**Background**
Survey and inspection contractors need a folding eight-rotor drone that carries a full-frame camera in a two-axis nose gimbal, maps from above and looks up under bridges. A small firm will build it to order for single customers, who fit their own radios and repair it between jobs. Its trade is light-alloy machining.

**Goals**
- Hover 0.28 h with the camera.
- Stay airborne on seven rotors with the camera aboard.
- Keep the camera level at 35° of bank, and aim it from straight down to straight up.
- Sense obstacles all round and overhead.
- Fold and unfold without tools, into 750 × 700 × 600 mm with packs and camera fitted.
- Let a customer change a damaged arm with hand tools.

**Constraints**
- 60 a year.
- 1,000 mm between opposite rotor axes, to keep the customers' flight settings.
- At most 15 kg with packs, without camera.
- Structure good for 25 kg at take-off and a 2 g manoeuvre.
- Landings at 1 m/s with the camera, or 0.75 m/s at 25 kg, without damage.
- Two stock packs, 22.2 V and 16 Ah, 75 × 205 × 89 mm and 2 kg each, changed by hand.
- Camera with lens: 0.95 kg, 1/4-20 tripod thread, USB-C port.
- Outdoor use in rain, -20 to 60 °C.
- Factory cost up to €9,000 without camera and packs; dedicated tooling up to €4,000.
- The shop has neither dust extraction nor an oven for fibre laminates. One fitter builds each aircraft.

# The design

**What the brief loads**

With the camera the aircraft should weigh about 14.25 kg, or 140 N. A 2 g manoeuvre at 25 kg gives 25 × 9.81 × 2 / 8 = 61 N a motor. The landing cases carry 7.1 and 7.0 J (½ × 14.25 × 1², ½ × 25 × 0.75²). Taken over 5 mm of springy give, the harder one is 2 × 7.1 / 0.005 = 2.8 kN, or 1.4 kN a skid.

**Eight rotors on a 1,000 mm circle**

1. *Four arms with two rotors each.* Eight single arms would put neighbours 383 mm apart, so propellers stop at about 14 inch. Their larger total area would save some 8% of hover power, but 0.8 kg more mass cancels that: at least 190 g for each extra arm, hinge and root. Stacked pairs allow 18.2 inch propellers and need only four hinges.

2. *Power.* Four discs of 0.168 m² need 140^1.5 / √(2 × 1.225 × 0.67) = 1,290 W, or about 2,150 W at 60% overall efficiency. The packs hold 710 Wh, so 0.28 h uses 85%. At 25 kg the same sum gives 5,000 W, 225 A or 28 A a motor. The motors are rated at 50 A and their controllers at 60 A.

3. *A lost motor.* Its partner must lift a quarter of the weight, 35 N. At about 37 A on full throttle, or 820 W, it should give (0.6 × 820 × √(2 × 1.225 × 0.168))^⅔ = 46 N.

**Getting it into the box**

4. *Arms swing on vertical pins.* On arms that fold up, lift would work directly against the lock. On a vertical pin, lift has no moment about the fold axis. The rear arms fold 122.5° forward first; the front ones fold 140° back outside them. All lie within the skids, 560 mm apart. The folded aircraft is about 620 × 610 × 540 mm.

5. *A screw with a knob locks each arm.* A 60° cone enters a seat set 0.4 mm short, so it draws the hinge faces together. Above the cone, 1.6 mm of the screw's shank bolts the arm if the cone slackens. Freeing it takes 5.5 turns. Two squeezed polyurethane washers brake the folded arm.

**One tube, two walls**

6. *Aluminium instead of carbon laminate.* Carbon would be lighter, but the shop can't work it safely, and the mass limit has room. One octagon, 26 × 40 mm, serves arms, arm roots, legs and skids, so clamps and jigs repeat. That serves the cost aim.

7. *Arms: 1 mm of 6063-T6, standing upright.* The worst section is at the front root clamp: 122 N × 0.378 m = 46 N m, over 1,080 mm³, is 43 MPa.

8. *Legs: 1.5 mm of 6061-T6.* They splay 26° and bend across their 26 mm depth. 1.4 kN brings about 170 N m at the upper socket. At the peg holes that is 170,000 / 1,080 = 157 MPa, against 240 MPa at yield. A 1 mm 6063 leg would see about 224 MPa and bend. Retracting legs would add drives for no stated need; these pull out of cam-clamped sockets.

**A centre that stays shut**

9. *Two plates, 44 mm apart: 2 mm below, 4 mm above.* They sandwich arm roots, leg brackets and gimbal bulkhead. A landing pushes the upper plate inward with 1,400 × 167 / 47 = 5.0 kN. A strip 35 mm wide, broken only by screw holes, runs between the leg brackets, and a middle spacer halves its 200 mm span. As a pinned 100 mm column, a 2 mm strip would buckle at 1.6 kN. At 4 mm it bears 1.6 × 2³ = 13 kN, for about 0.3 kg more.

10. *Hatches instead of a lift-off deck.* Each arm's leads are drawn through its root and plugged into the power board and the autopilot from above. Radio, computer and gimbal controller each cover a hatch and come off by four screws. An arm changes without opening the frame.

11. *Packs below, loaded from behind.* The roof is needed for the satellite receiver and range sensors. Below, the packs' centre lies 71 mm aft, so 4 kg × 71 mm offsets over half of the nose load. A spring latch hooks 4 mm over each pack; guides leave it only 0.8 mm to rise.

**Holding the camera still**

12. *Direct-drive motors with encoders.* The camera's centre lies 8 mm off the tilt axis: 0.95 × 9.81 × 0.008 = 0.075 N m, against 0.4 N m rated. It also stands 16 mm toward the idler side, which offsets the tilt motor (15 against 19 kg mm). Trim screws take washers for the rest. Travel is ±40° in roll and ±90° in tilt.

13. *The nose load squeezes the rubber.* Two silicone mounts carry the gimbal below. Two pins run through bushes above, and their heads hold it if the rubber fails.

**Weather and sight**

14. *A formed ASA canopy.* ASA stands sun and rain. An injection mould would take the whole tooling budget at 60 a year; a vacuum-forming tool is far cheaper. Foam closes the gaps round the arms.

15. *A turret with eight range sensors at 45° steps and one looking up.* Its nylon body is printed, which needs no tool.

**Making**

- Plates and cage panels: laser cut from 7075 sheet, deburred and anodised.
- Tubes: sawn, and all but the skids drilled in jigs; the arm tubes also get milled vents for the controllers' heat sinks.
- Hinges, clamps, sockets, motor plates, levers and gimbal frame: milled 7075. Cutter radii are left in the pockets, and pin bores are reamed.
- Pins, posts and spacers: turned.
- Turret body, cable liners, guides and socket holders: nylon powder printing, with 0.6 mm across sliding fits.
- Canopy: vacuum formed with 1.5° draft, then routed.
- Skid caps: compression moulded in rubber, the only other piece that needs a mould.
- Bought: motors, propellers, controllers, gimbal motors, avionics, sensors, plugs, rubber mounts, bearings and fasteners.

**Cables**

Six leads run through each hinge in one sleeve. Folding draws out about 50 mm, from a coil in front and a half turn behind. The leads of the tilt motor, the gimbal's sensor and the camera pass through the hollow roll shaft. Those of sensor and camera cross to the cradle in a loop, 90 mm long between two ties. Behind each of these ties a silicone collar is glued round both leads and to the metal, so the loop can't grow. 8 AWG leads join the packs to the board.

**Assembly and service**

1. Fit rails, guides and grommets to the lower plate; add arm roots, leg brackets, bulkhead and spacers.
2. Fit the power board with the packs' leads, then close the frame and tighten the clamps.
3. Hang the cage; fit sockets, legs and skids.
4. Pin on the finished arms, plug them in through the hatches, and screw down the boxes.
5. Fit gimbal, camera, canopy and turret; then propellers and packs.

For service, canopy and turret lift off together after four screws.

**Check against the brief**

- Hover 0.28 h: to be tested; 15% of the energy is left on paper, but only 7% at the 14.2 kg that the mass may reach: 149^1.5 / √(2 × 1.225 × 0.67) / 0.6 = 2,370 W. Makers' data must back the 60% and the packs' usable charge in the cold.
- Seven rotors: to be tested; 46 N against 35 N, or 37 N at 14.2 kg. It fails at 25 kg, where the partner would need 61 N. The brief asks this only with the camera, but a fall of that mass can kill, so this stays open: it takes stronger motors, or the buyer's consent to a manual that forbids flight near people with any heavier load.
- Camera angles: roll met, ±40° against 35°. Tilt, ±90°, is met only with the nose level; for a hover in wind the idler arm's stop slot and the lead loop must allow more, with the loop still clear of the blades.
- Obstacle sensing: nine directions; gaps between beams to be tested. The ring closes only if each beam spans 45°, which the sensor's data must show.
- Folded size: met, 620 × 610 × 540 mm in 750 × 700 × 600 mm. Folding needs no tools.
- Arm change: met with hex keys and pliers, once the canopy is off.
- Rotor spacing: met, 1,000 mm.
- Mass: 13.3 kg estimated; to be weighed. The model's pieces add up to 13.7 kg, and the leads bring some 0.5 kg more. That makes 14.2 kg, still under 15 kg, but raises the landing loads with the camera by 6%.
- 25 kg at 2 g: to be tested, above all the hinge joint; the arm tubes see 43 MPa. Lift opens the joint's lower edge, but its one lock screw is on top: pin and screw still need a sum for 122 N × 0.26 m = 32 N m. Full thrust is only about 1.2 times 25 kg, so handling there is sluggish; control in gusts is still to be calculated, and may need the stronger motors too.
- Landings: to be tested, the upper plate first; the legs see 157 MPa. The plate's strip lies 24 mm ahead of the brackets' middle, so it also bends in its plane. The strip alone, as a pinned 100 mm column, bears 13 kN against 5.0 kN. That leaves the bending out; buckling under both must be worked out before release.
- Packs and camera: camera met, by 1/4-20 screw and USB-C plug. Packs change by hand, and their 75 mm fits 76 mm between rails, but the model gives them 3 mm runners and a latch catch; the buyer must say if stock packs have these. If not, the cage floor needs 3 mm strips, and each pack a bonded catch.
- Own radios: fit if they take 12 V and four screws at 32 × 86 mm; others need an adapter, not drawn yet.
- Rain and -20 to 60 °C: to be tested, above all the bonded tube joints. The camera's USB port stands open round its plug, and needs a rain cover that the model lacks.
- Cost and tooling: not costed; parts and hours must be priced against €9,000, tools against €4,000. The shared tube, repeated pieces and formed canopy serve them.
- Another weak spot: the gimbal's leads hang near the front propellers. Their set length must be checked at every build. A blade that catches one can break and fly off, so glued collars behind the ties allow no longer loop.

design.py (build123d, millimetres) builds the pieces and their assembly, and ends with product, the parts list, where each made piece names the folder of its shop programs. Its other words: bodies: what moves as one, the first standing still; joins: how the copies of a body hold; joints: a tree, each at 0 in the pose drawn; stops: copies that meet at the end of a range; springs: their two ends; cables: drawn only; order: each copy with the way it comes from, and how far; show: about six seconds of the product at work; yearly: how many are made in a year; spec: the ratings, loads, sizes and flows of such a product; drives: what moves each axis; tools: tool points with their payload; balances: it walks, flies, swims or balances. Part 1 of 4:

FILE: design.py
"""Folding coaxial eight-rotor inspection drone, 1000 mm between motors, with a two-axis nose gimbal."""

from functools import cache
from math import cos, radians, sin, sqrt, tan
from typing import NamedTuple

from build123d import *

# The nose points to -y, and the origin lies on the floor under the middle of the motor square.

# ---------------------------------------------------------------- layout
MOTOR_XY = 353.5
ARM_Z = 330
ARM_L = 260  # hinge face to rotor axis
FRONT_ANGLE, REAR_ANGLE = 38.5, 55  # off the nose and off the tail
FOLD = {"front": 140, "rear": 122.5}  # the rear arms fold first, and the front ones come to lie outside them
BLADES_ASIDE = {"front": (6, 6), "rear": (180, 180)}  # folded, the upper and the lower pair
PLATE_T, UPPER_T, PLATE_GAP = 2, 4, 44  # the upper plate is thicker, as it takes a landing's thrust
LOWER_Z = ARM_Z - PLATE_GAP / 2 - PLATE_T  # undersides of the two centre plates
UPPER_Z = ARM_Z + PLATE_GAP / 2
FLOOR_Z, DECK_Z = LOWER_Z + PLATE_T, UPPER_Z + UPPER_T  # their top faces

# ---------------------------------------------------------------- the octagonal tube of arms, legs and skids
TUBE_W, TUBE_H, TUBE_CHAMFER, TUBE_R = 26, 40, 7, 3
TUBE_WALL, LEG_WALL = 1, 1.5
SLIP, CLAMP_PLAY = 0.2, 0.15  # a side: the glue line inside and round a tube, and the play of an open clamp; the profile holds 0.15 either way across its flats
CROSS_Z = 8  # cross screws, above and below the centre line
INSERT_L, INSERT_BORE = 15, (16, 32, 5)
LEAD_IN = 0.4
PRINT_PLAY, PIN_PRESS = 0.6, 0.02  # across a printed fit; what a dowel's hole is reamed under

# ---------------------------------------------------------------- arm hinge: x outward from its face, y toward the pin
SLEEVE_L, SLEEVE_WALL = 27, 3
SLEEVE_W, SLEEVE_H = TUBE_W + 2 * SLEEVE_WALL, TUBE_H + 2 * SLEEVE_WALL
TUBE_SEAT = SLEEVE_L - INSERT_L
CROSS_X = TUBE_SEAT + INSERT_L / 2
PIN_D, PIN_Y, KNUCKLE_R, KNUCKLE_H, KNUCKLE_WEB, KNUCKLE_NOSE = 5, 21.4, 5.2, 24, 13, 4
WASHER, WASHER_GAP = (6.5, 10, 1.5), 1.2  # squeezed by a fifth between the knuckles, two washers brake the arm with about 1 N m
SPIGOT_D, SPIGOT_H = 6.6, 0.9  # at both ends of the leaf's knuckle: each washer is stretched onto one before the arm goes on
RAMP, RAMP_ARC = 0.5, (75, 245)  # the lead-in with which the fork's knuckles ride up the washers, and from where to where round the pin it runs
LOCK_X, LOCK_DRAW = 6, 0.4  # the tongue's seat lies short of the screw, so that the cone draws the faces shut
LOCK_CONE, LOCK_POINT, LOCK_BORE, LOCK_SHANK = 60, 2, 6, 1.6  # above the cone the shank stands so deep in the tongue, and bolts the arm if the cone comes loose
TONGUE_W, TONGUE_Z, TONGUE_PLAY, FORK_WINDOW = 11, (13, 17.5), 0.15, 18
WINDOW, LINER_WALL, LINER_GLUE = (16, 2 * TONGUE_Z[0], 3.5), 1, 0.2  # for the cables
LOOM_D, GRIP, GRIP_SQUEEZE = 11, (24, 6), 0.4  # the sleeve round an arm's leads, and the rubber block that holds it in the fork
KNOB_L, KNOB_HUB, KNOB_H, KNOB_GAP = 28, 10, 6.5, 1.6
LOCK_RING = (5, 2)  # an O-ring, squeezed by a fifth under the knob, keeps it from shaking loose
LOCK_PITCH, LOCK_TURNS, LOCK_OUT = 0.8, 5.5, 9  # turns that free the arm, and that take the screw out

# ---------------------------------------------------------------- motor mount: x outward from the rotor axis
COLLAR_X, COLLAR_L, COLLAR_W, COLLAR_SCREW_Y = -37, 12, 36, 14.5
CLAMP_X, CLAMP_L, CLAMP_W, CLAMP_BOLT_Y, CLAMP_GAP = -64, 6, 40, 16.5, 0.6
ROOT_CLAMP = {"front": 118, "rear": 60}  # inward from the hinge face
ROOT_SPAN = 36  # from that clamp on to the collar
MOTOR_PLATE_T, TAIL_T, PLATE_FLAT = 5, 3, 24.5
MOTOR_Z = PLATE_GAP / 2 + MOTOR_PLATE_T
RIM_SCREW_Z = PLATE_GAP / 2 + MOTOR_PLATE_T / 2
BRACE_L, BRACE_T, BRACE_SEAT_T, BRACE_SCREW_X = 18, 3, 3.5, 5.5
SPINE_T, SPINE_H = 8, 10
ESC_X = {1: -171, -1: -97}  # on the pin's side, and on the other
ESC_SCREW_X, VENT_W, VENT_Z = 23.5, 2.8, 6.5
SINK, ESC = (56, 4, 22), (52, 7, 21)
LEAD_D, LEAD_PITCH, LOOP_X, LOOP_Y = 3.2, 3.4, 37, 6.2  # the motor leads, 14 AWG, and where they loop
BULLET_D, BULLET_L, BULLET_AT, BULLET_PITCH = 4.6, 20, (8, 12, 18), 5.4  # their plugs, under the far brace

# ---------------------------------------------------------------- motor and propeller
MOTOR_D, MOTOR_H, MOTOR_PCD, MOTOR_SHAFT = 55.6, 33, 25, 6
RING_Z = (7.5, 25.5)
STATOR_D, STATOR_Z, MOTOR_TUBE_D = 48, (8.5, 24.5), 19
MOTOR_BEARING, MOTOR_BEARING_Z = (6, 15, 5), (4, 20)  # 696
HUB_SCREW_Y, HUB_PILOT = 6, 4  # T-Motor propeller face: two M3 12 apart round a 4 mm pilot
HUB_T, BLADE_T, BLADE_X, BLADE_NECK, BLADE_PIN = 4, 7, 16, 12, 4
# along the blade from its pivot: leading edge y and z, chord, pitch, thickness, droop of the tip
BLADE_ROWS = [(7, 5.2, 0, 10.4, 0, 5.6, 0), (14, 6, 0.6, 13, 6, 5.2, 0), (25, 10, 2, 25, 16, 4.4, 0), (38, 15, 3, 39, 21, 3.8, 0),
              (54, 17, 3, 44, 20, 3.4, 0), (78, 16, 3, 41, 15.5, 2.9, 0), (108, 14, 3, 36, 12, 2.4, 0), (138, 11.5, 3, 31, 10, 2, 0),
              (168, 9, 3, 25, 8.5, 1.7, 0), (190, 6.5, 3, 21, 7.5, 1.5, 0), (203, 5, 3, 18, 7, 1.3, 0), (210, 3.5, 2.4, 16, 6, 1.2, 20),
              (213, 1.5, -0.5, 13, 4, 1.1, 60), (214, -2.5, -6, 7, 2, 1, 85)]
# by end and side: blade angle of the upper and the lower rotor, and of the lock knob
POSE = {("front", 1): (5, 42, 0), ("front", -1): (-13, -44, 100), ("rear", 1): (-52, -20, 10), ("rear", -1): (42, 15, 170)}

# ---------------------------------------------------------------- landing gear
# A firm landing, 1 m/s with the camera or 0.75 m/s at 25 kg, brings up to 7.1 J: the soles and the skids' ends give 3 mm before the tees touch,
# and the legs and the frame take the rest with about 1.4 kN a side, or 170 N m in a leg that yields at 300 N m.
LEG_Y, LEG_ANGLE, LEG_TOP, LEG_L = 22, 26, (143.5, 317), 303.5  # from seat to seat
LEG_FOOT = (LEG_TOP[0] + LEG_L * sin(radians(LEG_ANGLE)), LEG_TOP[1] - LEG_L * cos(radians(LEG_ANGLE)))
SKID_X, SKID_L, TEE_L, TEE_WALL, NECK_T = 280, 500, 32, 1.6, 14
TEE_HALF = TUBE_W / 2 + TEE_WALL
SOLE, SOLE_W, SOLE_Y, SOLE_L = 3, 7, 10, 16  # two ribs under each skid cap, which stand so far below the tee
SKID_Z = TEE_HALF + SOLE
PINCH_Y, PINCH_Z, TEE_SLIT_X, SLIT = 11, 16.5, 13, 3.2
TEE_NOTCH = (10, 2.5)  # across its underside
BRACKET_W, BRACKET_SCREW_X, BRACKET_SCREW_Y = 36, (105, 121), 12
SOCKET_L, SOCKET_BASE, SOCKET_WALL, SOCKET_PLAY = 39, 5, 3.5, 0.12
SEAT_SCREW_X, SEAT_SCREW_Y = 6.5, 9  # four screws hold the upper socket against the landing's moment, two the lower
LUG_T, LUG_H, LUG_Y = 16, 14, 27
JAW_H, JAW_END, RELIEF_D = 14.5, -1, 8  # a second slit, across the inner side, frees a jaw from the socket's cup; a round relief ends the first
CAM_R, CAM_THROW, CAM_PAST, BARREL_D, LEVER_OPEN = 6.5, 1.2, 10, 7, 200  # shut, the cam stands past its dead centre
# The draw bolt is set with its leg in, and locked, so that the cam begins to bite with the lever square to the socket's side. Shut, it has drawn the jaw in
# by 1 mm: 160 N would do that to the empty socket, and a leg takes the bolt to 1.2 kN (0.5 kN at the profile's low limit); the socket is drawn unsprung
LEVER_L, LEVER_FLARE, LEVER_TIP = 44, 7, 10  # its tip narrows, and stands off the socket for a finger
PEG, PEG_AT, PEG_REACH, PEG_HOLE = 3, 34, 5, 5.5  # a peg inside the lever passes through socket and leg: the lever shuts only on a leg that is right home, which then can't drop out
CAM_X, CAM_Z = LUG_T / 2 + CAM_R + CAM_THROW * cos(radians(CAM_PAST)), SOCKET_L - LUG_H / 2
CAP_L, CAP_PLUG = 10, 10

# ---------------------------------------------------------------- battery cage
CAGE_W, CAGE_Y, CAGE_Z, PANEL_T = 176, (-31.5, 157), 205, 1.5  # inside width, front and rear, underside
RAIL = 8
RAIL_X = (CAGE_W - RAIL) / 2
RAIL_SIDE_Y, RAIL_UP_Y = (-26, 53, 101, 149), (-15, 77, 125)
RAIL_Z = (CAGE_Z + PANEL_T + RAIL / 2, LOWER_Z - RAIL / 2)
FRONT_T, TAB_Z, TAB_H, TAB_PLAY = 2, (232, 280), 16, 0.3
SCOOP_Y, SCOOP_Z = 141, (224, 240, 272, 286)  # in each side, for the fingers that pull a battery
BAY_X, BATTERY, RUNNER = 42, (75, 205, 89), 3
BATTERY_Z = CAGE_Z + PANEL_T + RUNNER
BATTERY_CAP, BATTERY_LIP, BATTERY_GRIP = 23, 3, (17, 72, 8)  # its end cap, with a hollow for the fingers under the lip
BATTERY_R, BATTERY_TOP = 7, BATTERY_Z + BATTERY[2]
PAD, PAD_Y = (20, 13, 10), (50, 120)
GUIDE_Y, GUIDE_L, GUIDE_HORN, GUIDE_SCREW_X = (26, 148), 12, 16, 45  # two combs over the packs
GUIDE_PLAY, GUIDE_LEAD = 0.8, 1  # a pack can rise or lean by a fifth of what its hook overlaps it
LATCH_W, LATCH_PIVOT, LATCH_OPEN = 16, (126, 202), 6.7
HOOK_H, HOOK_LEAN, HOOK_PLAY = 4, 11, 1  # the hook's face is square to the line from the pivot, so a battery can't push it open
LATCH_SCREW_X, LATCH_SCREW_Y, LATCH_FLOOR_Z = 14, (136, 151), 195
SPRING_D, SPRING_WIRE, SPRING_Z, SPRING_FREE, SPRING_XY = 6, 0.7, (194, 203.5), 13, (3.75, 152)  # two to a latch, which give 8 N at its tab
PLUG_D, PLUG_X, PLUG_Y, PLUG_Z, PLUG_BOLT_Z, SADDLE_T = 13, 103, 132, {"black": 263, "red": 247}, (236, 274), 8
INLET_L, INLET_FACE = 36, 156
SHROUD_D, NOSE_D, NOSE_L, CONTACT_D, CONTACT_BACK = 14.4, 11, 13, 7, 1.5  # AS150: a pin sunk in a shroud takes the nose of a sleeve
PIN_SIDE = {"red": "socket", "black": "plug"}  # the poles have their pins on opposite sides, so that they can't be crossed

# ---------------------------------------------------------------- canopy and turret
CANOPY_Z, CANOPY_TOP, CANOPY_WALL, CANOPY_R, CANOPY_DRAFT = 303, 431, 1.68, 7, 1.5
NOTCH_R, CANOPY_PORT = 3, 20
TAPE, TAPE_AT = (8, 1.5), {"front": 106.5, "rear": 44}  # foam round the stubs, in the canopy's notches; inward from the hinge face
CANOPY_PLAN = [(0, -124), (51, -124), (147, -52), (117, 164), (92, 199), (0, 199)]
# each facet of the roof, on the side of +x, by three of its points
ROOF = [((0, -122, 384), (50, -122, 384), (0, -36, CANOPY_TOP)), ((144, -50, 419), (82, -36, CANOPY_TOP), (96, -68, 413)),
        ((144, -50, 419), (78, 37, CANOPY_TOP), (82, -36, CANOPY_TOP)), ((144, -50, 420), (115, 164, 363), (78, 37, CANOPY_TOP + 1)),
        ((0, 38, CANOPY_TOP), (60, 38, CANOPY_TOP), (0, 194, 394))]
POST_D, POST_XY, KEY_HOLE = 8, (36, 12), 4.5  # a key reaches the canopy's screws down through the turret
COLLAR_H, TURRET_LEADS = 11, {"supply": (1.8, 2.6, -1.5), "bus": (1.8, -2.6, -1.5), "puck": (2.5, 0, 3)}  # round the port; size and place of each lead in its seal
PEDESTAL, PEDESTAL_H, PEDESTAL_WALL, PEDESTAL_FLOOR = (96, 70, 11), 42, 2.5, 3
PEDESTAL_FLARE = [(27, 70), (33, 73), (38, 81), (PEDESTAL_H, 92)]  # height, length
CARRIER_SCREW_XY = (20, 29)
CARRIER_Z, CARRIER_H, CARRIER_R, CARRIER_FLOOR, HEADS = CANOPY_TOP + PEDESTAL_H, 40, 49, 3, 8
HEAD, HEAD_DEPTH, HEAD_FLANGE, HEAD_R, HEAD_Z = 29, 16, (32, 3), 43.2, 25.2
LID_T, LID_SCREW_R = 1.5, 49.5
HUB_BOARD_D, HUB_BOARD_T, HUB_BOARD_SCREW, HUB_BOARD_Z = 66, 1.6, 19, 9
HEAD_WAIST, HEAD_WAIST_D, HEAD_CORNER = 2.5, 28, 5  # each side of a head is hollowed between its emitters
HEAD_PORT_R, HUB_PORT_R, HUB_BOARD_PORT = 27.5, 11, 10  # its sockets and its cable hole
HUB_INLETS = {"bus": (0, -HUB_PORT_R), "supply": (10, -13)}
PUCK_D, PUCK_Y, PUCK_SCREW_X = 66, -22, 10
HOLDER_Y, HOLDER_H, HOLDER_SCREW_X, HOLDER_BUSH = 31, 9, 9, 10.6

# ---------------------------------------------------------------- gimbal, from where its two axes cross
GIMBAL = (0, -248, 329)
ROLL, TILT, OVERTRAVEL, LOOK_UP = 40, 90, 3, 10  # the camera stands so far above level
BAR_Y, BAR_H, BAR_SCREW_Z = (98, 110), 22, 6
ROLL_MOTOR, TILT_MOTOR, GIMBAL_PCD, GIMBAL_FLANGE, GIMBAL_BORE = (69, 24), (59, 28), 30, 40, 12
YOKE_X, YOKE_T = (-113, 107), 6  # between the arms
SEAT_DEPTH, SEAT_LIP, SEAT_PLAY = 1.5, 3, 0.06  # the groove in each arm that squares it to the bar
PILOT_L, PILOT_PLAY, STATOR_BORE = 2, 0.04, GIMBAL_BORE + 4.04  # the spigots that centre the tilt motor
CHEEK_T, CHEEK_W, CHEEK_BOTTOM, CHEEK_WINDOW = 8, 32, -60, (18, 16, 4, (0, -27))
CHEEK_DOWEL, CHEEK_DOWEL_YZ = (3, 12), (12, -40)
TIE_W, TIE_T, TIE_LEAD, ARM_TIE_Y, CHEEK_TIE_Z = 2.5, 1, 3, (36, 72), -24.5
LEAD_COLLAR = (8, 5, 6)  # width, height and length; one behind each tie at the leads' loop keeps it from growing toward the blades
CLIP_L, CLIP_WALL, CLIP_ROOM, CLIP_REACH = 6, 1, (6, 3), 7  # a cable clip: its loop lies so far from its screw
BAR_CLIP_X, BAR_CLIP_Z = (-84, 84), 5
TRAY_CLIP_X, TRAY_CLIP_Y = (-45, 20), -4  # the camera's lead runs under the tray
TRAY_X, TRAY_Y, TRAY_Z, TRAY_SCREW_Y, TRAY_SCREW_Z = (-98, 71), (-22, 32), (-57, -35), 9, -47
TRAY_WAIST = (36, 88, 4)  # its front is set back under the lens: flat for so long, sloping out to so long, and so deep
IDLER_ARM_H, IDLER_SLOT = 20, 12
IDLER_D, IDLER_BEARING = 6, (5, 11, 5)  # 685
STOP_D, ROLL_STOP_R, TILT_STOP_R, ROLL_PIN_L, TILT_PIN_L = 4, 41, 10.5, 36, 20
ROLL_PLATE_Y, ROLL_PLATE_T = BAR_Y[1] + ROLL_MOTOR[1], 3
DAMPER, DAMPER_XZ = (15, 15), (44, -26)  # the lower two, which the gimbal's weight squeezes
BUSH, BUSH_SQUEEZE, BUSH_XZ = (18, 13, 10), 1, (34, 42)  # outside, spigot and bore of the upper ones, a pair each side of the bulkhead
HANGER_D, HANGER_HEAD = 7, 2.5  # the pin through each pair
BULKHEAD_Y = GIMBAL[1] + ROLL_PLATE_Y + ROLL_PLATE_T + DAMPER[1]
BULKHEAD_T, PILLAR_X, PILLAR_Y = 6, 28, (-86, -78)
CAMERA_XY, LENS_Z, TRIPOD_Y = (-6, -6), 41, 20  # middle of the lens mount; the 1/4-20 tripod socket lies behind it
LENS_L, MOUNT_THROAT, CAMERA_BALANCE = 72, 46, (-16, -4, 7)
CAMERA_SIDE, PORT_AT, PORT_COVER, PORT_DEPTH = 53, (13, 20), (12, 22), 2  # the cover of its USB port stands open
USB_C, USB_PLUG = (2.5, 8.3, 6.5), (11, 6.5, 16)  # USB Type-C: the shell; and the body of an angled plug
USB_LEAD_X = CAMERA_SIDE - PORT_DEPTH + USB_PLUG[0] - 4
IMU_X, IMU_SCREW_X = -60, 8

# ---------------------------------------------------------------- under the canopy
SPACER_D, SPACER_XY = 7, [(106, 104), (30, 184), (62, -74)]
MIDDLE_SPACER = (0, -3)  # keeps the upper plate from buckling between the leg brackets, up to 2.6 times a firm landing
BOARD, BOARD_T, BOARD_Y, BOARD_SCREW, BOARD_POST = (100, 100), 2, 58, 44, 12
BOARD_Z = FLOOR_Z + BOARD_POST  # the board stands on the lower plate; its outlets, sockets, terminals and fuses all lie under openings of the upper one
SIDE_OUTLET_Y, REAR_OUTLET_X, STUD_X, STUD_Y = (-30, -12), (10, 28), 42, {"red": 10, "black": 26}  # on the board
STUD_HOLE, STUD_PINS = 1.475, [(2.54 * (k % 4 - 1.5), 2.54 * (k // 4 - 1.5)) for k in range(16)]  # M5 press-fit terminal
STUD, STUD_KEY_HOLE = (9, 7), 11  # its block, and the hole above it in the upper plate
EYE, EYE_BARREL = (10, 1.6), (7.5, 22)  # M5 lug for 8 AWG: width and thickness; diameter of the barrel, and where it ends
MODULE, MODULE_X, MODULE_SCREW_Y = (12, 24, 36), 73, 7.5  # a power module round each pack's red lead
LEAD_HOLE_X, LEAD_HOLE_Y, GROMMET = 106, {"red": 66, "black": 86}, (11, 14, 18)  # bore, waist, flange; a lug passes it
SWITCH_XY = (-102, 122)
DECK, DECK_T, DECK_DAMPER, DECK_DAMPER_XY = (54, 124), 2, (10, 10), (20, 55)
# name: place, size, screw spacing; each box covers a hatch, and is screwed down from above by its two flanges
UNITS = {"Mission computer": ((0, 136), (90, 60, 28), (76, 70)), "Radio": ((-73, 36), (50, 76, 18), (32, 86)),
         "Gimbal controller": ((73, 36), (50, 50, 14), (32, 60))}
FLANGE_L, FLANGE_T, CLINCH = 10, 2, (4.2, 0.9, 6.3, 1.5)  # the M3 clinch nuts under them: shank and body
AUTOPILOT, AUTOPILOT_SCREWS = (44, 94, 16), (34, 72)
# place and size in the upper plate: over the rear outlets, the branch fuses and the converters' fuses, and for the gimbal's leads
MIDDLE_HATCHES = [((0, 136), (76, 52)), ((0, 80), (64, 30)), ((0, 33), (52, 32)), ((0, -70), (40, 14))]
SIDE_HATCHES = [((72, 37), (44, 44)), ((59, -39), (34, 38)), ((72, 103), (36, 34))]  # over the front outlets, at the front stubs' mouths, and near the rear ones
ANTENNA_AT, ANTENNA, ANTENNA_HOLE = 225, (3, 14, 70), (-115, -7)  # along the right leg
COUPLING_AT, COUPLING_WAY, COUPLING_L = (-126, -4, 277), (-0.55, 0.15, -1), 13  # where its lead is parted before the leg comes off
OUTLET_MOUTH, OUTLET_PITCH, XT60, XT60_PULL = 56, 7.2, (15.5, 8, 16), 8  # XT60: what stands out of an outlet, and how far it is pulled
OUTLET_Z, STUD_Z, PILOT_Z = BOARD_Z + BOARD_T + 4, BOARD_Z + BOARD_T + STUD[1] + EYE_BARREL[0] / 2, DECK_Z + DECK_DAMPER[1] + DECK_T + 6  # where cables end
COMPUTER_FRONT = UNITS["Mission computer"][0][1] - UNITS["Mission computer"][1][1] / 2
RADIO_SIDE = (UNITS["Radio"][0][0] - UNITS["Radio"][1][0] / 2, UNITS["Radio"][0][1], DECK_Z + 10)  # a second antenna covers the side that the leg screens
COIL_XY, BOW_Y, BOW_R = (48, -22), 166, 20  # where the arms' leads have their slack
AUX_X = {"right power module": -27.5, "Radio": -16.5, "Sensor hub": -5.5, "Mission computer": 5.5, "Gimbal controller": 16.5, "left power module": 27.5}  # sockets on the board
AUX_Y = 27

X, Y, Z = Vector(1, 0, 0), Vector(0, 1, 0), Vector(0, 0, 1)
SIDES = (1, -1)
PITCH = {2: 0.4, 2.5: 0.45, 3: 0.5, 4: 0.7, 5: 0.8, 6.35: 1.27}
CLEAR = {2.2: 2.4, 2.5: 2.8, 3: 3.4, 4: 4.5, 5: 5.5}
SINK_M3 = 6.8  # ISO 10642
ON_FLOOR, HANGING = (Align.CENTER, Align.CENTER, Align.MIN), (Align.CENTER, Align.CENTER, Align.MAX)


# ================================================================ features that many pieces share
class Bore(NamedTuple):
    """A round hole from its mouth. With a thread's length, d is the thread's size."""
    at: tuple
    along: Vector
    d: float
    depth: float
    thread: float = 0
    through: bool = True
    ream: bool = False
    sink: float = 0
    cone: float = 90


def tapped(at, along, d, length, through=False):
    return Bore(at, along, d, length if through else length + 3 * PITCH[d], length, through)


def drill(bores):
    """Cuts the holes into the part that is being built."""
    for kind in dict.fromkeys(b[2:] for b in bores):
        d, depth, thread, through, _, sink, cone = kind
        with Locations(*[Plane(b.at, z_dir=-b.along) for b in bores if b[2:] == kind]):
            Cylinder(d / 2, thread or depth, align=HANGING, mode=Mode.SUBTRACT)
            if thread and not through:
                Cylinder((d - PITCH[d]) / 2, depth, align=HANGING, mode=Mode.SUBTRACT)
            if sink:
                Cone(d / 2, sink / 2, (sink - d) / 2 / tan(radians(cone / 2)), align=HANGING, mode=Mode.SUBTRACT)


def outline(corners):
    """A closed sketch through corners (u, v) or (u, v, radius)."""
    turn = sum(a[0] * b[1] - a[1] * b[0] for a, b in zip(corners, corners[1:] + corners[:1]))
    with BuildSketch() as sketch:
        Polygon(*[c[:2] for c in (corners if turn > 0 else corners[::-1])], align=None)
        for u, v, radius in (c for c in corners if len(c) == 3):
            fillet(sketch.vertices().sort_by_distance((u, v, 0))[0], radius)
    return sketch.sketch


def both_sides(half):
    """Corners on the side of +u, and their mirror images."""
    return half + [(-c[0], *c[1:]) for c in half[::-1]]


def octagon(width, height, chamfer, radius=0):
    u, v, r = width / 2, height / 2, (radius,) if radius else ()
    return outline(both_sides([(u - chamfer, -v, *r), (u, chamfer - v, *r), (u, v - chamfer, *r), (u - chamfer, v, *r)]))


def tube_section(grow=0.0, radius=None):
    """The tube's outline, grown all round."""
    return octagon(TUBE_W + 2 * grow, TUBE_H + 2 * grow, TUBE_CHAMFER + grow * (2 - sqrt(2)), radius or TUBE_R + grow)


def oblong(width, height, radius=0.0, at=(0, 0), angle=0):
    with BuildSketch() as sketch, Locations(at):
        RectangleRounded(width, height, radius, rotation=angle) if radius else Rectangle(width, height, rotation=angle)
    return sketch.sketch


def slot(length, width, at=(0, 0), angle=0):
    with BuildSketch() as sketch, Locations(at):
        SlotOverall(length, width, rotation=angle)
    return sketch.sketch


def disc(diameter, at=(0, 0)):
    with BuildSketch() as sketch, Locations(at):
        Circle(diameter / 2)
    return sketch.sketch


def stop_slot(radius, middle, travel):
    """The curved slot in which a stop pin runs."""
    with BuildSketch() as sketch:
        with BuildLine(mode=Mode.PRIVATE) as line:
            CenterArc((0, 0), radius, middle - travel - OVERTRAVEL + 1, 2 * (travel + OVERTRAVEL - 1))
        SlotArc(line.line.edge(), STOP_D + 0.6)
    return sketch.sketch


def prism(sketch, axis, start, end, mode=Mode.ADD):
    """Extrudes a sketch, or several, along an axis. It is drawn in y, z for X; in x, z for Y; in x, y for Z."""
    plane = {"X": Plane.YZ.offset(start), "Y": Plane.XZ.offset(-end), "Z": Plane.XY.offset(start)}[axis]
    faces = [plane * f for s in (sketch if isinstance(sketch, list) else [sketch]) for f in s.faces()]
    extrude(faces, end - start, dir=plane.z_dir, mode=mode)


def pocket(sketch, axis, start, end):
    prism(sketch, axis, start, end, Mode.SUBTRACT)


def outward(sketch, angle, start, depth, mode=Mode.ADD):
    """Extrudes an upright sketch away from the z axis, in the direction of an angle."""
    place = Rot(0, 0, angle) * Plane.YZ.offset(start).location
    extrude((place * sketch).faces(), depth, dir=tuple(polar(1, angle)), mode=mode)


def turned(corners, mode=Mode.ADD):
    """Revolves corners (radius, z) about z."""
    revolve((Plane.XZ * outline(corners)).faces(), Axis.Z, mode=mode)


def lead_in(face):
    """Chamfers the mouth of the largest opening in a face."""
    chamfer(max(face.inner_wires(), key=lambda w: w.length).edges(), LEAD_IN)


def four(u, v):
    return [(a * u, b * v) for a in SIDES for b in SIDES]


def polar(radius, angle):
    return radius * cos(radians(angle)), radius * sin(radians(angle))


def bolt_circle(diameter):
    return four(*polar(diameter / 2, 45))


def cross_holes(x, width, depth, d=CLEAR[3], **more):
    """The four holes of the screws that pass from a sleeve through the tube into its insert."""
    return [Bore((x, s * width / 2, z), -s * Y, d, depth, **more) for s, z in four(1, CROSS_Z)]


# ================================================================ tubes, along x from 0
ARM_TUBE_L = ARM_L + COLLAR_X + INSERT_L / 2 - TUBE_SEAT
STUB_L = {end: at + ROOT_SPAN + INSERT_L / 2 - TUBE_SEAT for end, at in ROOT_CLAMP.items()}
LEG_TUBE_L = LEG_L - 2 * SOCKET_BASE
VENT_X = {s: ARM_L + x - TUBE_SEAT for s, x in ESC_X.items()}


def tube_holes(length):
    return [b for x in (INSERT_L / 2, length - INSERT_L / 2) for b in cross_holes(x, TUBE_W, TUBE_WALL)]


ARM_TUBE_HOLES = tube_holes(ARM_TUBE_L) + [Bore((x + e * ESC_SCREW_X, s * TUBE_W / 2, 0), -s * Y, CLEAR[2.5], TUBE_WALL) for s, x in VENT_X.items() for e in SIDES]


# for the levers' pegs; with a second pair on the inner side, the leg fits either way round
LEG_HOLES = [Bore((x, s * TUBE_W / 2, s * z), -s * Y, PEG_HOLE, LEG_WALL) for s in SIDES
             for x, z in ((CAM_Z - SOCKET_BASE, LUG_Y - PEG_AT), (LEG_TUBE_L - CAM_Z + SOCKET_BASE, PEG_AT - LUG_Y))]


def plain_tube(length, wall=TUBE_WALL):
    prism(tube_section(), "X", 0, length)
    pocket(tube_section(-wall), "X", 0, length)


@cache
def make_arm_tube():
    with BuildPart() as tube:
        plain_tube(ARM_TUBE_L)
        for s, x in VENT_X.items():
            vents = [slot(36, VENT_W, (x, 0))] + [slot(22, VENT_W, (x + u, z)) for u, z in four(13.5, VENT_Z)]
            pocket(vents, "Y", *sorted((0, s * TUBE_W)))
        drill(ARM_TUBE_HOLES)
    return tube.part


@cache
def make_stub(end):
    with BuildPart() as tube:
        plain_tube(STUB_L[end])
        drill(tube_holes(STUB_L[end]))
    return tube.part


def make_front_stub():
    return make_stub("front")


def make_rear_stub():
    return make_stub("rear")


@cache
def make_leg():
    with BuildPart() as tube:
        plain_tube(LEG_TUBE_L, LEG_WALL)
        drill(LEG_HOLES)
    return tube.part


@cache
def make_skid():
    with BuildPart() as tube:
        plain_tube(SKID_L)
    return tube.part


INSERT_W = TUBE_W - 2 * (TUBE_WALL + SLIP)
INSERT_HOLES = cross_holes(0, INSERT_W, (INSERT_W - INSERT_BORE[0]) / 2, 3, thread=(INSERT_W - INSERT_BORE[0]) / 2)


@cache
def make_tube_insert():
    """Bonded in a tube's end: it takes the cross screws and keeps the wall from crushing"""
    with BuildPart() as insert:
        prism(tube_section(-TUBE_WALL - SLIP), "X", -INSERT_L / 2, INSERT_L / 2)
        pocket(oblong(*INSERT_BORE), "X", -INSERT_L, INSERT_L)
        chamfer([e for f in insert.faces().filter_by(Axis.X) for e in f.edges()], LEAD_IN)
        drill(INSERT_HOLES)
    return insert.part


# ================================================================ arm hinge; turned over, the same pieces serve the other side
FORK_Z = KNUCKLE_H / 2 + WASHER_GAP
LEAF_HOLES = cross_holes(-CROSS_X, SLEEVE_W, SLEEVE_WALL, sink=SINK_M3)
SPIGOT_Z = KNUCKLE_H / 2 + SPIGOT_H
LEAF_PIN_HOLE = Bore((0, PIN_Y, SPIGOT_Z), -Z, PIN_D, 2 * SPIGOT_Z, ream=True)
LOCK_THREAD = (TONGUE_Z[1] - LOCK_SHANK, SLEEVE_H / 2)
SEAT_RIM = LOCK_THREAD[0] + ((LOCK_BORE - 5) / 2 - LOCK_DRAW) / tan(radians(LOCK_CONE / 2))
TONGUE_HOLES = {s: [Bore((LOCK_X - LOCK_DRAW, 0, s * TONGUE_Z[1]), -s * Z, LOCK_BORE, TONGUE_Z[1] - SEAT_RIM, through=False),
                    Bore((LOCK_X - LOCK_DRAW, 0, s * SEAT_RIM), -s * Z, 3, SEAT_RIM - TONGUE_Z[0], sink=LOCK_BORE, cone=LOCK_CONE)] for s in SIDES}
FORK_HOLES = cross_holes(CROSS_X, SLEEVE_W, SLEEVE_WALL, sink=SINK_M3)
FORK_PIN_HOLE = Bore((0, PIN_Y, SLEEVE_H / 2), -Z, PIN_D, SLEEVE_H, ream=True)
LOCK_HOLES = [tapped((LOCK_X, 0, s * SLEEVE_H / 2), -s * Z, 5, SLEEVE_H / 2 - TONGUE_Z[1] - TONGUE_PLAY, through=True) for s in SIDES]


def knuckle(way, fold=0):
    """A knuckle with its web toward way along x. Its nose meets the other sleeve when the arm is folded so far."""
    side, pin = SLEEVE_W / 2, Vector(0, PIN_Y)
    crown = [pin + Vector(*polar(KNUCKLE_R, 90 - way * 45))]
    if fold:
        foot = pin + Vector(*polar(PIN_Y - side, fold - 90))
        crown = [pin + Vector(*polar(KNUCKLE_R, fold - 90)), foot + Vector(*polar(KNUCKLE_NOSE, fold)), pin + Vector(way * 3, 6)]
    with BuildSketch() as sketch:
        add(disc(2 * KNUCKLE_R, (0, PIN_Y)))
        add(outline([(0, PIN_Y), *[(p.X, p.Y) for p in crown], (way * KNUCKLE_WEB, side, 3.2), (way * (KNUCKLE_WEB + 3), side), (way * (KNUCKLE_WEB + 3), 6), (0, 6)]))
        add(oblong(2.2, 1, at=(0, PIN_Y - KNUCKLE_R + 0.5)))  # a land where the cutter can't follow the eye
    return sketch.sketch


@cache
def make_leaf(end):
    with BuildPart() as leaf:
        prism(tube_section(SLEEVE_WALL, TUBE_R), "X", -SLEEVE_L, 0)
        prism(knuckle(-1, FOLD[end]), "Z", -KNUCKLE_H / 2, KNUCKLE_H / 2)
        prism(disc(SPIGOT_D, (0, PIN_Y)), "Z", -SPIGOT_Z, SPIGOT_Z)
        for s in SIDES:
            prism(slot(2 * LOCK_X + TONGUE_W, TONGUE_W), "Z", *sorted(s * z for z in TONGUE_Z))
        pocket(tube_section(SLIP), "X", -SLEEVE_L, -TUBE_SEAT)
        pocket(oblong(*WINDOW), "X", -TUBE_SEAT, 0)
        lead_in(leaf.faces().sort_by(Axis.X)[0])
        drill([*LEAF_HOLES, LEAF_PIN_HOLE, *TONGUE_HOLES[1], *TONGUE_HOLES[-1]])
    return leaf.part


def make_front_hinge_leaf():
    return make_leaf("front")


def make_rear_hinge_leaf():
    return make_leaf("rear")


def liner(width, height, radius, start, end):
    with BuildPart() as bush:
        prism(oblong(width - 2 * LINER_GLUE, height - 2 * LINER_GLUE, radius - LINER_GLUE), "X", start, end)
        pocket(oblong(width - 2 * (LINER_GLUE + LINER_WALL), height - 2 * (LINER_GLUE + LINER_WALL), radius - LINER_GLUE - LINER_WALL), "X", start, end)
        fillet([e for f in bush.faces().filter_by(Axis.X) for e in f.inner_wires()[0].edges()], 0.6)
    return bush.part


@cache
def make_hinge_liner():
    """Bonded in a leaf's window, where the loom slides as the arm folds"""
    return liner(*WINDOW, PRINT_PLAY / 2 - TUBE_SEAT, -PRINT_PLAY / 2)


@cache
def make_stub_liner():
    """Bonded in the insert at a stub's inner end, where the leads slide in"""
    with BuildPart() as bush:
        add(liner(*INSERT_BORE, -INSERT_L / 2 - 1, INSERT_L / 2 + 1))
        drill(cross_holes(0, INSERT_BORE[0], 2 * LINER_WALL))  # for the tips of the cross screws
    return bush.part


@cache
def make_loom_grip():
    """Squeezed into the fork between the tongues: it takes the pull of a fold, and keeps the loom off the metal and out of the closing faces"""
    with BuildPart() as grip:
        prism(oblong(FORK_WINDOW + 2 * GRIP_SQUEEZE, GRIP[0], 2), "X", 0, GRIP[1])
        pocket([disc(LOOM_D - 2 * GRIP_SQUEEZE), oblong(1, GRIP[0], at=(0, GRIP[0] / 2))], "X", 0, GRIP[1])
    return grip.part


@cache
def make_hinge_fork():
    with BuildPart() as fork:
        prism(tube_section(SLEEVE_WALL, TUBE_R), "X", 0, SLEEVE_L)
        for s in SIDES:
            prism(knuckle(1), "Z", *sorted((s * FORK_Z, s * SLEEVE_H / 2)))
            ramp = outline([(KNUCKLE_R - RAMP, s * FORK_Z), (KNUCKLE_R + RAMP, s * FORK_Z), (KNUCKLE_R + RAMP, s * (FORK_Z + 2 * RAMP))])
            revolve((Pos(0, PIN_Y) * Rot(90, 0, 0) * Rot(0, RAMP_ARC[0], 0) * ramp).faces(), Axis((0, PIN_Y, 0), Z), RAMP_ARC[1] - RAMP_ARC[0], mode=Mode.SUBTRACT)
        pocket(tube_section(SLIP), "X", TUBE_SEAT, SLEEVE_L)
        pocket(oblong(FORK_WINDOW, 2 * (TONGUE_Z[1] + TONGUE_PLAY), 3.2), "X", 0, TUBE_SEAT)  # for the cables and the leaf's tongues
        for x in (0, SLEEVE_L):
            lead_in(fork.faces().filter_by(Axis.X).sort_by_distance((x, 0, 0))[0])
        drill([*FORK_HOLES, FORK_PIN_HOLE, *LOCK_HOLES])
    return fork.part


CLIP_GROOVE, CLIP_T = 4, 0.7  # DIN 6799
PIN_R, PIN_END = (PIN_D - 0.03) / 2, -SLEEVE_H - 2.5
PIN_PROFILE = [(0, PIN_END), (PIN_R - 0.4, PIN_END), (PIN_R, PIN_END + 0.4), (PIN_R, -SLEEVE_H - 0.85), (CLIP_GROOVE / 2, -SLEEVE_H - 0.85),
               (CLIP_GROOVE / 2, -SLEEVE_H - 0.1), (PIN_R, -SLEEVE_H - 0.1), (PIN_R, 0), (4, 0), (4, 1.2), (0, 1.2)]


@cache
def make_hinge_pin():
    with BuildPart() as pin:
        turned(PIN_PROFILE)
    return pin.part


KNOB_Z = SLEEVE_H / 2 + KNOB_GAP
KNURL_D = 5.1
LOCK_TIP = LOCK_THREAD[0] - (5 - LOCK_POINT) / 2 / tan(radians(LOCK_CONE / 2))
LOCK_PROFILE = [(0, LOCK_TIP), (LOCK_POINT / 2, LOCK_TIP), (2.5, LOCK_THREAD[0]), (2.5, LOCK_THREAD[1]), (1.9, LOCK_THREAD[1]),
                (1.9, KNOB_Z), (KNURL_D / 2, KNOB_Z), (KNURL_D / 2, KNOB_Z + KNOB_H), (0, KNOB_Z + KNOB_H)]
KNOB_HOLE = Bore((0, 0, KNOB_H), -Z, 5, KNOB_H, ream=True)


@cache
def make_lock_screw():
    """M5 with a cone point and a knurl for the knob. With the arm folded it is run down again onto its O-ring"""
    with BuildPart() as screw:
        turned(LOCK_PROFILE)
    return screw.part


@cache
def make_lock_knob():
    with BuildPart() as knob:
        prism([slot(KNOB_L, 4.5), disc(KNOB_HUB)], "Z", 0, KNOB_H)
        fillet([e for e in knob.edges().filter_by(Axis.Z) if abs(e.center().X) < KNOB_HUB / 2 - 0.1], 3.5)
        drill([KNOB_HOLE])
    return knob.part


# ================================================================ what holds a tube between two plates, at the root and at the motors
COLLAR_CROSS = cross_holes(0, COLLAR_W, (COLLAR_W - TUBE_W) / 2, sink=SINK_M3)
COLLAR_TAPS = [tapped((0, y, s * PLATE_GAP / 2), -s * Z, 3, 7) for s, y in four(1, COLLAR_SCREW_Y)]
CLAMP_HOLES = [Bore((0, s * CLAMP_BOLT_Y, PLATE_GAP / 2), -Z, CLEAR[3], (PLATE_GAP - CLAMP_GAP) / 2) for s in SIDES]
CLAMP_HOLES += [Bore((0, s * CLAMP_W / 2, PLATE_GAP / 2 - 4), -s * Y, 2, CLAMP_W / 2 - CLAMP_BOLT_Y) for s in SIDES]


@cache
def make_tube_collar():
    with BuildPart() as collar:
        prism(octagon(COLLAR_W, PLATE_GAP, 1.2), "X", -COLLAR_L / 2, COLLAR_L / 2)
        pocket(tube_section(SLIP), "X", -COLLAR_L, COLLAR_L)
        for face in collar.faces().filter_by(Axis.X):
            lead_in(face)
        drill(COLLAR_CROSS + COLLAR_TAPS)
    return collar.part


@cache
def make_clamp_half():
    with BuildPart() as half:
        side, top = CLAMP_W / 2, PLATE_GAP / 2
        prism(outline(both_sides([(side + 1.5, CLAMP_GAP / 2), (side + 1.5, 4), (side, 5.5), (side, top)])), "X", -CLAMP_L / 2, CLAMP_L / 2)
        pocket(tube_section(), "X", -CLAMP_L, CLAMP_L)
        drill(CLAMP_HOLES)
    return half.part


# ================================================================ motor mount
MOTOR_SCREWS = bolt_circle(MOTOR_PCD)
TAIL_COLLAR, TAIL_CLAMP = [(COLLAR_X, s * COLLAR_SCREW_Y) for s in SIDES], [(CLAMP_X, s * CLAMP_BOLT_Y) for s in SIDES]
MOTOR_PLATE_HOLES = [Bore((*p, MOTOR_PLATE_T), -Z, CLEAR[3], MOTOR_PLATE_T) for p in MOTOR_SCREWS + TAIL_COLLAR + TAIL_CLAMP[1:]]
MOTOR_PLATE_HOLES += [tapped((*TAIL_CLAMP[0], TAIL_T), -Z, 3, TAIL_T, through=True)]  # for the clamp bolt that comes from the other plate
RIM_TAPS = [tapped((x, s * PLATE_FLAT, MOTOR_PLATE_T / 2), -s * Y, 2.5, 6) for x, s in four(BRACE_SCREW_X, 1)] + [tapped((PLATE_FLAT, 0, MOTOR_PLATE_T / 2), -X, 2.5, 6)]
FOOT_X, FOOT_TOP = PLATE_FLAT + BRACE_T, MOTOR_Z - 0.2
BRACE_SEAT_HOLES = [Bore((s * BRACE_SCREW_X, 0, SPINE_H / 2 + BRACE_SEAT_T), -Z, CLEAR[2.5], BRACE_SEAT_T) for s in SIDES]
BRACE_FOOT_HOLES = [Bore((x, s * FOOT_X, RIM_SCREW_Z), -s * Y, CLEAR[2.5], BRACE_T) for x, s in four(BRACE_SCREW_X, 1)]
SPINE_HOLES = [tapped((s * BRACE_SCREW_X, 0, SPINE_H / 2), -Z, 2.5, SPINE_H, through=True) for s in SIDES] + [Bore((FOOT_X, 0, s * RIM_SCREW_Z), -X, CLEAR[2.5], BRACE_T) for s in SIDES]


@cache
def make_motor_plate():
    with BuildPart() as plate:
        end, ear = CLAMP_X - 4.5, CLAMP_W / 2 + 1
        half = [(end, ear, 4), (CLAMP_X + 6, ear, 5), (CLAMP_X + 12, COLLAR_W / 2 + 0.5, 6), (-24, COLLAR_W / 2 + 0.5, 6), (-13, PLATE_FLAT, 6), (11, PLATE_FLAT, 6), (PLATE_FLAT, 11, 6)]
        prism(outline(half + [(x, -y, r) for x, y, r in half[::-1]]), "Z", 0, MOTOR_PLATE_T)
        pocket(oblong(50, 60, at=(-MOTOR_D / 2 - 26, 0)), "Z", TAIL_T, MOTOR_PLATE_T)
        pocket([oblong(20, 22, 4, (CLAMP_X + 14, 0)), oblong(14, 14, 4, (-26, 0)), disc(14)], "Z", 0, MOTOR_PLATE_T)
        drill(MOTOR_PLATE_HOLES + RIM_TAPS)
    return plate.part


@cache
def make_mount_brace():
    with BuildPart() as brace:
        seat, inside = SPINE_H / 2, SPINE_H / 2 + BRACE_SEAT_T
        half = [(10, seat), (FOOT_X, 18.5), (FOOT_X, FOOT_TOP), (PLATE_FLAT, FOOT_TOP), (PLATE_FLAT, 20, 3.5), (9.5, inside, 3.5)]
        prism(outline(both_sides(half)), "X", -BRACE_L / 2, BRACE_L / 2)
        pocket([oblong(6, 10, 2.2, (0, s * 17)) for s in SIDES], "Z", 0, MOTOR_Z)
        drill(BRACE_SEAT_HOLES + BRACE_FOOT_HOLES)
    return brace.part


@cache
def make_mount_spine():
    with BuildPart() as spine:
        half = [(-27, 6.5, 3), (-17, 6.5, 2), (-14, SPINE_H / 2, 3.5), (11, SPINE_H / 2, 3.5), (PLATE_FLAT, 20, 3.5), (PLATE_FLAT, FOOT_TOP), (FOOT_X, FOOT_TOP), (FOOT_X, 17), (18, 6, 3.5)]
        prism(outline(half + [(c[0], -c[1], *c[2:]) for c in half[::-1]]), "Y", -SPINE_T / 2, SPINE_T / 2)
        pocket(disc(7, (-21, 0)), "Y", -SPINE_T, SPINE_T)
        drill(SPINE_HOLES)
    return spine.part


SINK_HOLES = [tapped((s * ESC_SCREW_X, 0, 0), -Y, 2.5, SINK[1], through=True) for s in SIDES]


@cache
def make_heat_sink():
    """It lies against the tube's wall at y = 0, behind the vents."""
    with BuildPart() as sink:
        prism(oblong(SINK[0], SINK[2], 3), "Y", -SINK[1], 0)
        drill(SINK_HOLES)
    return sink.part


# ================================================================ landing gear
LEG_WAY = Vector(sin(radians(LEG_ANGLE)), 0, -cos(radians(LEG_ANGLE)))  # down the leg
LEG_OUT = Vector(cos(radians(LEG_ANGLE)), 0, sin(radians(LEG_ANGLE)))  # square to it, outward
TOP_SEAT, TEE_SEAT = Vector(LEG_TOP[0], 0, LEG_TOP[1]), Vector(LEG_FOOT[0] - SKID_X, 0, LEG_FOOT[1] - SKID_Z)
BRACKET_SCREWS = [(x, s * BRACKET_SCREW_Y) for x in BRACKET_SCREW_X for s in (-1, 0, 1)]
SEAT_SCREWS = {"upper": four(SEAT_SCREW_X, SEAT_SCREW_Y), "lower": [(s * SEAT_SCREW_X, 0) for s in SIDES]}
BRACKET_HOLES = ([tapped((*p, ARM_Z + s * PLATE_GAP / 2), -s * Z, 3, 7) for p in BRACKET_SCREWS for s in SIDES]
                 + [tapped(tuple(TOP_SEAT + LEG_OUT * u + Y * v), -LEG_WAY, 5, 9) for u, v in SEAT_SCREWS["upper"]])
SOCKET_W, SOCKET_H = TUBE_W + 2 * SOCKET_WALL, TUBE_H + 2 * SOCKET_WALL
JAW_Z = SOCKET_L - JAW_H
SOCKET_SEAT_HOLES = [Bore((*p, 0), Z, CLEAR[5], SOCKET_BASE) for p in SEAT_SCREWS["upper"] + SEAT_SCREWS["lower"]]
SOCKET_PEG_HOLE = Bore((SOCKET_W / 2, LUG_Y - PEG_AT, CAM_Z), -X, PEG_HOLE, SOCKET_WALL)
SOCKET_LUG_HOLE = Bore((LUG_T / 2, LUG_Y, CAM_Z), -X, CLEAR[4], LUG_T)
CAM_BACK = tuple(Vector(polar(CAM_THROW, 180 - CAM_PAST)) + X * CAM_R)[:2]
LEVER_HOLE = Bore((0, 0, LUG_H / 2), -Z, BARREL_D, LUG_H, ream=True)
BARREL_HOLE = tapped((-BARREL_D / 2, 0, 0), X, 4, BARREL_D, through=True)
TEE_SIDE = TUBE_H / 2 + TEE_WALL
TEE_HOLES = ([Bore((TEE_SIDE, s * PINCH_Y, PINCH_Z), -X, CLEAR[3], TEE_SIDE - TEE_SLIT_X - SLIT) for s in SIDES]
             + [tapped((TEE_SLIT_X, s * PINCH_Y, PINCH_Z), -X, 3, 8.5) for s in SIDES]
             + [tapped(tuple(TEE_SEAT + LEG_OUT * SEAT_SCREW_X), LEG_WAY, 5, 9), tapped(tuple(TEE_SEAT - LEG_OUT * SEAT_SCREW_X), LEG_WAY, 5, 13.5, through=True)])


def in_xz(point):
    return point.X, point.Z


@cache
def make_leg_bracket():
    with BuildPart() as bracket:
        inner, outer = in_xz(TOP_SEAT - LEG_OUT * (TOP_SEAT.Z - FLOOR_Z) / LEG_OUT.Z), in_xz(TOP_SEAT + LEG_OUT * 14)
        prism(outline([(100, FLOOR_Z), inner, outer, (152, 331, 5), (152, 344, 3), (126, 344, 4.5), (126, UPPER_Z), (100, UPPER_Z)]), "Y", -BRACKET_W / 2, BRACKET_W / 2)
        pocket(oblong(20, 24, 4.5, (113, ARM_Z)), "Y", -BRACKET_W, BRACKET_W)
        drill(BRACKET_HOLES)
    return bracket.part

@cache
def make_leg_socket():
    """Its seat is at z = 0, and the leg goes in from +z."""
    with BuildPart() as socket:
        prism(tube_section(SOCKET_WALL, TUBE_R), "Z", 0, SOCKET_L)
        prism(oblong(LUG_T, 16, 2, (0, LUG_Y - 2)), "Z", SOCKET_L - LUG_H, SOCKET_L)
        pocket(tube_section(SOCKET_PLAY), "Z", SOCKET_BASE, SOCKET_L)
        lead_in(socket.faces().sort_by(Axis.Z)[-1])
        pocket(oblong(SLIT, 2 * JAW_H, at=(0, SOCKET_L - SLIT)), "Y", 0, LUG_Y + 10)
        pocket(disc(RELIEF_D, (0, JAW_Z - RELIEF_D / 2)), "Y", 0, LUG_Y + 10)
        pocket(slot(SOCKET_H, SLIT, (JAW_END + SOCKET_H / 2, JAW_Z - SLIT / 2)), "X", -SOCKET_W, 0)
        drill([*SOCKET_SEAT_HOLES, SOCKET_LUG_HOLE, SOCKET_PEG_HOLE])
    return socket.part


@cache
def make_cam_lever():
    """It turns about z; shut, it lies round the socket toward -y."""
    with BuildPart() as lever:
        tip = [(1.2, -31, 14), (1.2 + LEVER_FLARE, -LEVER_L, 1.2), (4 + LEVER_FLARE, 1.5 - LEVER_L, 1.2), (CAM_BACK[0], -30, 10)]
        prism([disc(2 * CAM_R, polar(CAM_THROW, 180 - CAM_PAST)), outline([(-2, -2), (1.2, -2), *tip, CAM_BACK, (-2, 0)])], "Z", -LUG_H / 2, LUG_H / 2)
        fillet(lever.edges().filter_by(Axis.Z).sort_by_distance((1.2, -6, 0))[0], 3.2)
        pocket([oblong(20, 5, 2.2, (2, 0)), oblong(16, 7, 2.2, (-22, 0))], "X", -10, 10)  # for the draw bolt, and the window
        pocket([outline([(-PEG_AT, s * LUG_H / 2), (-LEVER_L, s * LUG_H / 2), (-LEVER_L, s * LEVER_TIP / 2)]) for s in SIDES], "X", 0, 2 * LEVER_FLARE)
        prism(oblong(2 * PEG_REACH, PEG, 0.6, (0, -PEG_AT)), "Z", -PEG / 2, PEG / 2)
        fillet([e for e in lever.edges().filter_by(Axis.Z) if abs(abs(e.center().Y + PEG_AT) - PEG / 2) < 0.01 and e.center().X > 0], 1.6)
        drill([LEVER_HOLE])
    return lever.part


BARREL_R = (BARREL_D - 0.06) / 2
BARREL_PROFILE = [(0, -LUG_H / 2), (BARREL_R - 0.3, -LUG_H / 2), (BARREL_R, 0.3 - LUG_H / 2), (BARREL_R, LUG_H / 2 - 0.3), (BARREL_R - 0.3, LUG_H / 2), (0, LUG_H / 2)]


@cache
def make_barrel_nut():
    with BuildPart() as nut:
        turned(BARREL_PROFILE)
        drill([BARREL_HOLE])
    return nut.part


@cache
def make_skid_tee():
    """About the skid's axis, which runs along y; +x is outward."""
    with BuildPart() as tee:
        top = PINCH_Z + 3.5
        rib = outline([(-11, 0), (TEE_SIDE, 0), (TEE_SIDE, top, 1), (-2, top, 1), (-6, TEE_HALF, 3.2), (-11, TEE_HALF)])
        prism([Rot(0, 0, 90) * tube_section(TEE_WALL), rib], "Y", -TEE_L / 2, TEE_L / 2)
        inner, outer = in_xz(TEE_SEAT - LEG_OUT * 12), in_xz(TEE_SEAT + LEG_OUT * 12)
        prism(outline([(-16.5, 10), (TEE_SLIT_X, 10), (TEE_SLIT_X, top + 2), outer, inner, (-16.5, 11.3)]), "Y", -NECK_T / 2, NECK_T / 2)
        pocket(Rot(0, 0, 90) * tube_section(CLAMP_PLAY), "Y", -TEE_L, TEE_L)
        for end in (0, -1):
            lead_in(tee.faces().sort_by(Axis.Y)[end])
        pocket(oblong(2 * TEE_SIDE, TEE_NOTCH[0]), "Z", -TEE_HALF, TEE_NOTCH[1] - TEE_HALF)
        pocket(oblong(SLIT, 20, at=(TEE_SLIT_X + SLIT / 2, 15)), "Y", -TEE_L, TEE_L)
        drill(TEE_HOLES)
    return tee.part


@cache
def make_skid_cap():
    """Its shoulder is at z = 0, its plug points to -z, and its sole lies under the tube at -x."""
    with BuildPart() as cap:
        prism(tube_section(TEE_WALL), "Z", 0, 3)
        loft([Pos(0, 0, 3) * tube_section(TEE_WALL), Pos(0, 0, CAP_L) * tube_section(-4.5, 1.5)], ruled=True)
        prism(tube_section(-TUBE_WALL + 0.4), "Z", -CAP_PLUG, 0)  # squeezed into the tube
        pocket([oblong(3, SOLE_W + 2, at=(-TUBE_W / 2 + 0.5, s * SOLE_Y)) for s in SIDES], "Z", -CAP_PLUG, 0)  # leaves the mould 2 mm of steel over each rib
        for s in SIDES:
            prism(outline([(-TUBE_W / 2, 3), (-TEE_HALF, 3), (-SKID_Z, 0), (-SKID_Z, -SOLE_L, 2), (-TUBE_W / 2, -SOLE_L)]), "Y", s * SOLE_Y - SOLE_W / 2, s * SOLE_Y + SOLE_W / 2)
        loft([Pos(0, 0, -CAP_PLUG) * tube_section(-4.2, 1.5), Pos(0, 0, CAP_L - 4) * tube_section(-5, 1.5)], ruled=True, mode=Mode.SUBTRACT)
    return cap.part


# ================================================================ centre frame
def arm_way(end, side):
    return Vector(side * sin(radians(FRONT_ANGLE)), -cos(radians(FRONT_ANGLE))) if end == "front" else Vector(side * sin(radians(REAR_ANGLE)), cos(radians(REAR_ANGLE)))


def pin_side(end, side):
    """1 where the hinge pin lies to the left, looking out along the arm."""
    return side if end == "front" else -side


def arm_frame(end, side, upright=False):
    """At the hinge face: x outward and y toward the pin, which turns two of the arms over."""
    way = arm_way(end, side)
    motor = Vector(side * MOTOR_XY, -MOTOR_XY if end == "front" else MOTOR_XY, ARM_Z)
    return Location(Plane(motor - way * ARM_L, x_dir=way, z_dir=Z * (1 if upright else pin_side(end, side))))


def spot(frame, *point):
    return (frame * Pos(*point)).position


def root_spots(inward, across):
    return [tuple(spot(arm_frame(*arm), -ROOT_CLAMP[arm[0]] - inward, s * across, 0))[:2] for arm in POSE for s in SIDES]


def mirrored(points):
    return [(s * x, y) for x, y in points for s in SIDES]


def unit_screws(name):
    (x, y), _, (u, v) = UNITS[name]
    return [(x + a, y + b) for a, b in four(u / 2, v / 2)]


PLATE_OUTLINE = both_sides([(80, BULKHEAD_Y + BULKHEAD_T + 0.5, 5), (139, -49, 4), (111, 160, 4), (89, 191, 4)])
CLAMP_BOLTS = root_spots(0, CLAMP_BOLT_Y)
SPACERS = mirrored(SPACER_XY) + [MIDDLE_SPACER]
FRAME_SCREWS = (root_spots(ROOT_SPAN, COLLAR_SCREW_Y) + SPACERS + mirrored([(PILLAR_X, y) for y in PILLAR_Y])
                + mirrored([(x, LEG_Y + y) for x, y in BRACKET_SCREWS]))
RAIL_SCREWS = mirrored([(RAIL_X, y) for y in RAIL_UP_Y])
BOARD_POSTS = [(x, BOARD_Y + y) for x, y in four(BOARD_SCREW, BOARD_SCREW)]
GUIDE_SCREWS = mirrored([(GUIDE_SCREW_X, y) for y in GUIDE_Y])
UNIT_SCREWS = [p for name in UNITS for p in unit_screws(name)]
LEAD_HOLES = mirrored([(LEAD_HOLE_X, y) for y in LEAD_HOLE_Y.values()])
STUDS = mirrored([(STUD_X, BOARD_Y + y) for y in STUD_Y.values()])
MODULE_Y = BOARD_Y + STUD_Y["red"]
MODULE_SCREWS = mirrored([(MODULE_X, MODULE_Y + s * MODULE_SCREW_Y) for s in SIDES])


def flat_holes(points, d=CLEAR[3]):
    return [disc(d, p) for p in points]


@cache
def make_lower_plate():
    with BuildPart() as plate:
        prism(outline(PLATE_OUTLINE), "Z", 0, PLATE_T)
        pocket(flat_holes(CLAMP_BOLTS + FRAME_SCREWS + RAIL_SCREWS + BOARD_POSTS + MODULE_SCREWS) + flat_holes(LEAD_HOLES, GROMMET[1]) + [disc(7.2, SWITCH_XY)], "Z", 0, PLATE_T)
        windows = [oblong(48, 58, 8, (s * 30, -38)) for s in SIDES] + [oblong(76, 42, 8, (0, 151))]
        pocket(windows + flat_holes(GUIDE_SCREWS, CLEAR[2.2]) + [disc(GROMMET[1], ANTENNA_HOLE)], "Z", 0, PLATE_T)
        pocket([oblong(20, SOCKET_H + 3, 2, (s * 138, LEG_Y)) for s in SIDES], "Z", 0, PLATE_T)  # for the leg sockets
    return plate.part


@cache
def make_upper_plate():
    """Once screwed down it stays on: the arms' leads are drawn in, coiled and plugged through its hatches. An unbroken strip between the leg brackets takes a landing's thrust."""
    with BuildPart() as plate:
        prism(outline(PLATE_OUTLINE), "Z", 0, UPPER_T)
        pocket(flat_holes(CLAMP_BOLTS + FRAME_SCREWS + four(*POST_XY) + four(*DECK_DAMPER_XY)) + flat_holes(UNIT_SCREWS, CLINCH[0]), "Z", 0, UPPER_T)
        hatches = [oblong(*size, 6, at) for at, size in MIDDLE_HATCHES] + [oblong(*size, 6, p) for at, size in SIDE_HATCHES for p in mirrored([at])]
        pocket(hatches + flat_holes(STUDS, STUD_KEY_HOLE) + [disc(GROMMET[1], ANTENNA_HOLE)], "Z", 0, UPPER_T)
    return plate.part


POST_L = CANOPY_TOP - CANOPY_WALL - DECK_Z
POST_THREAD = 9
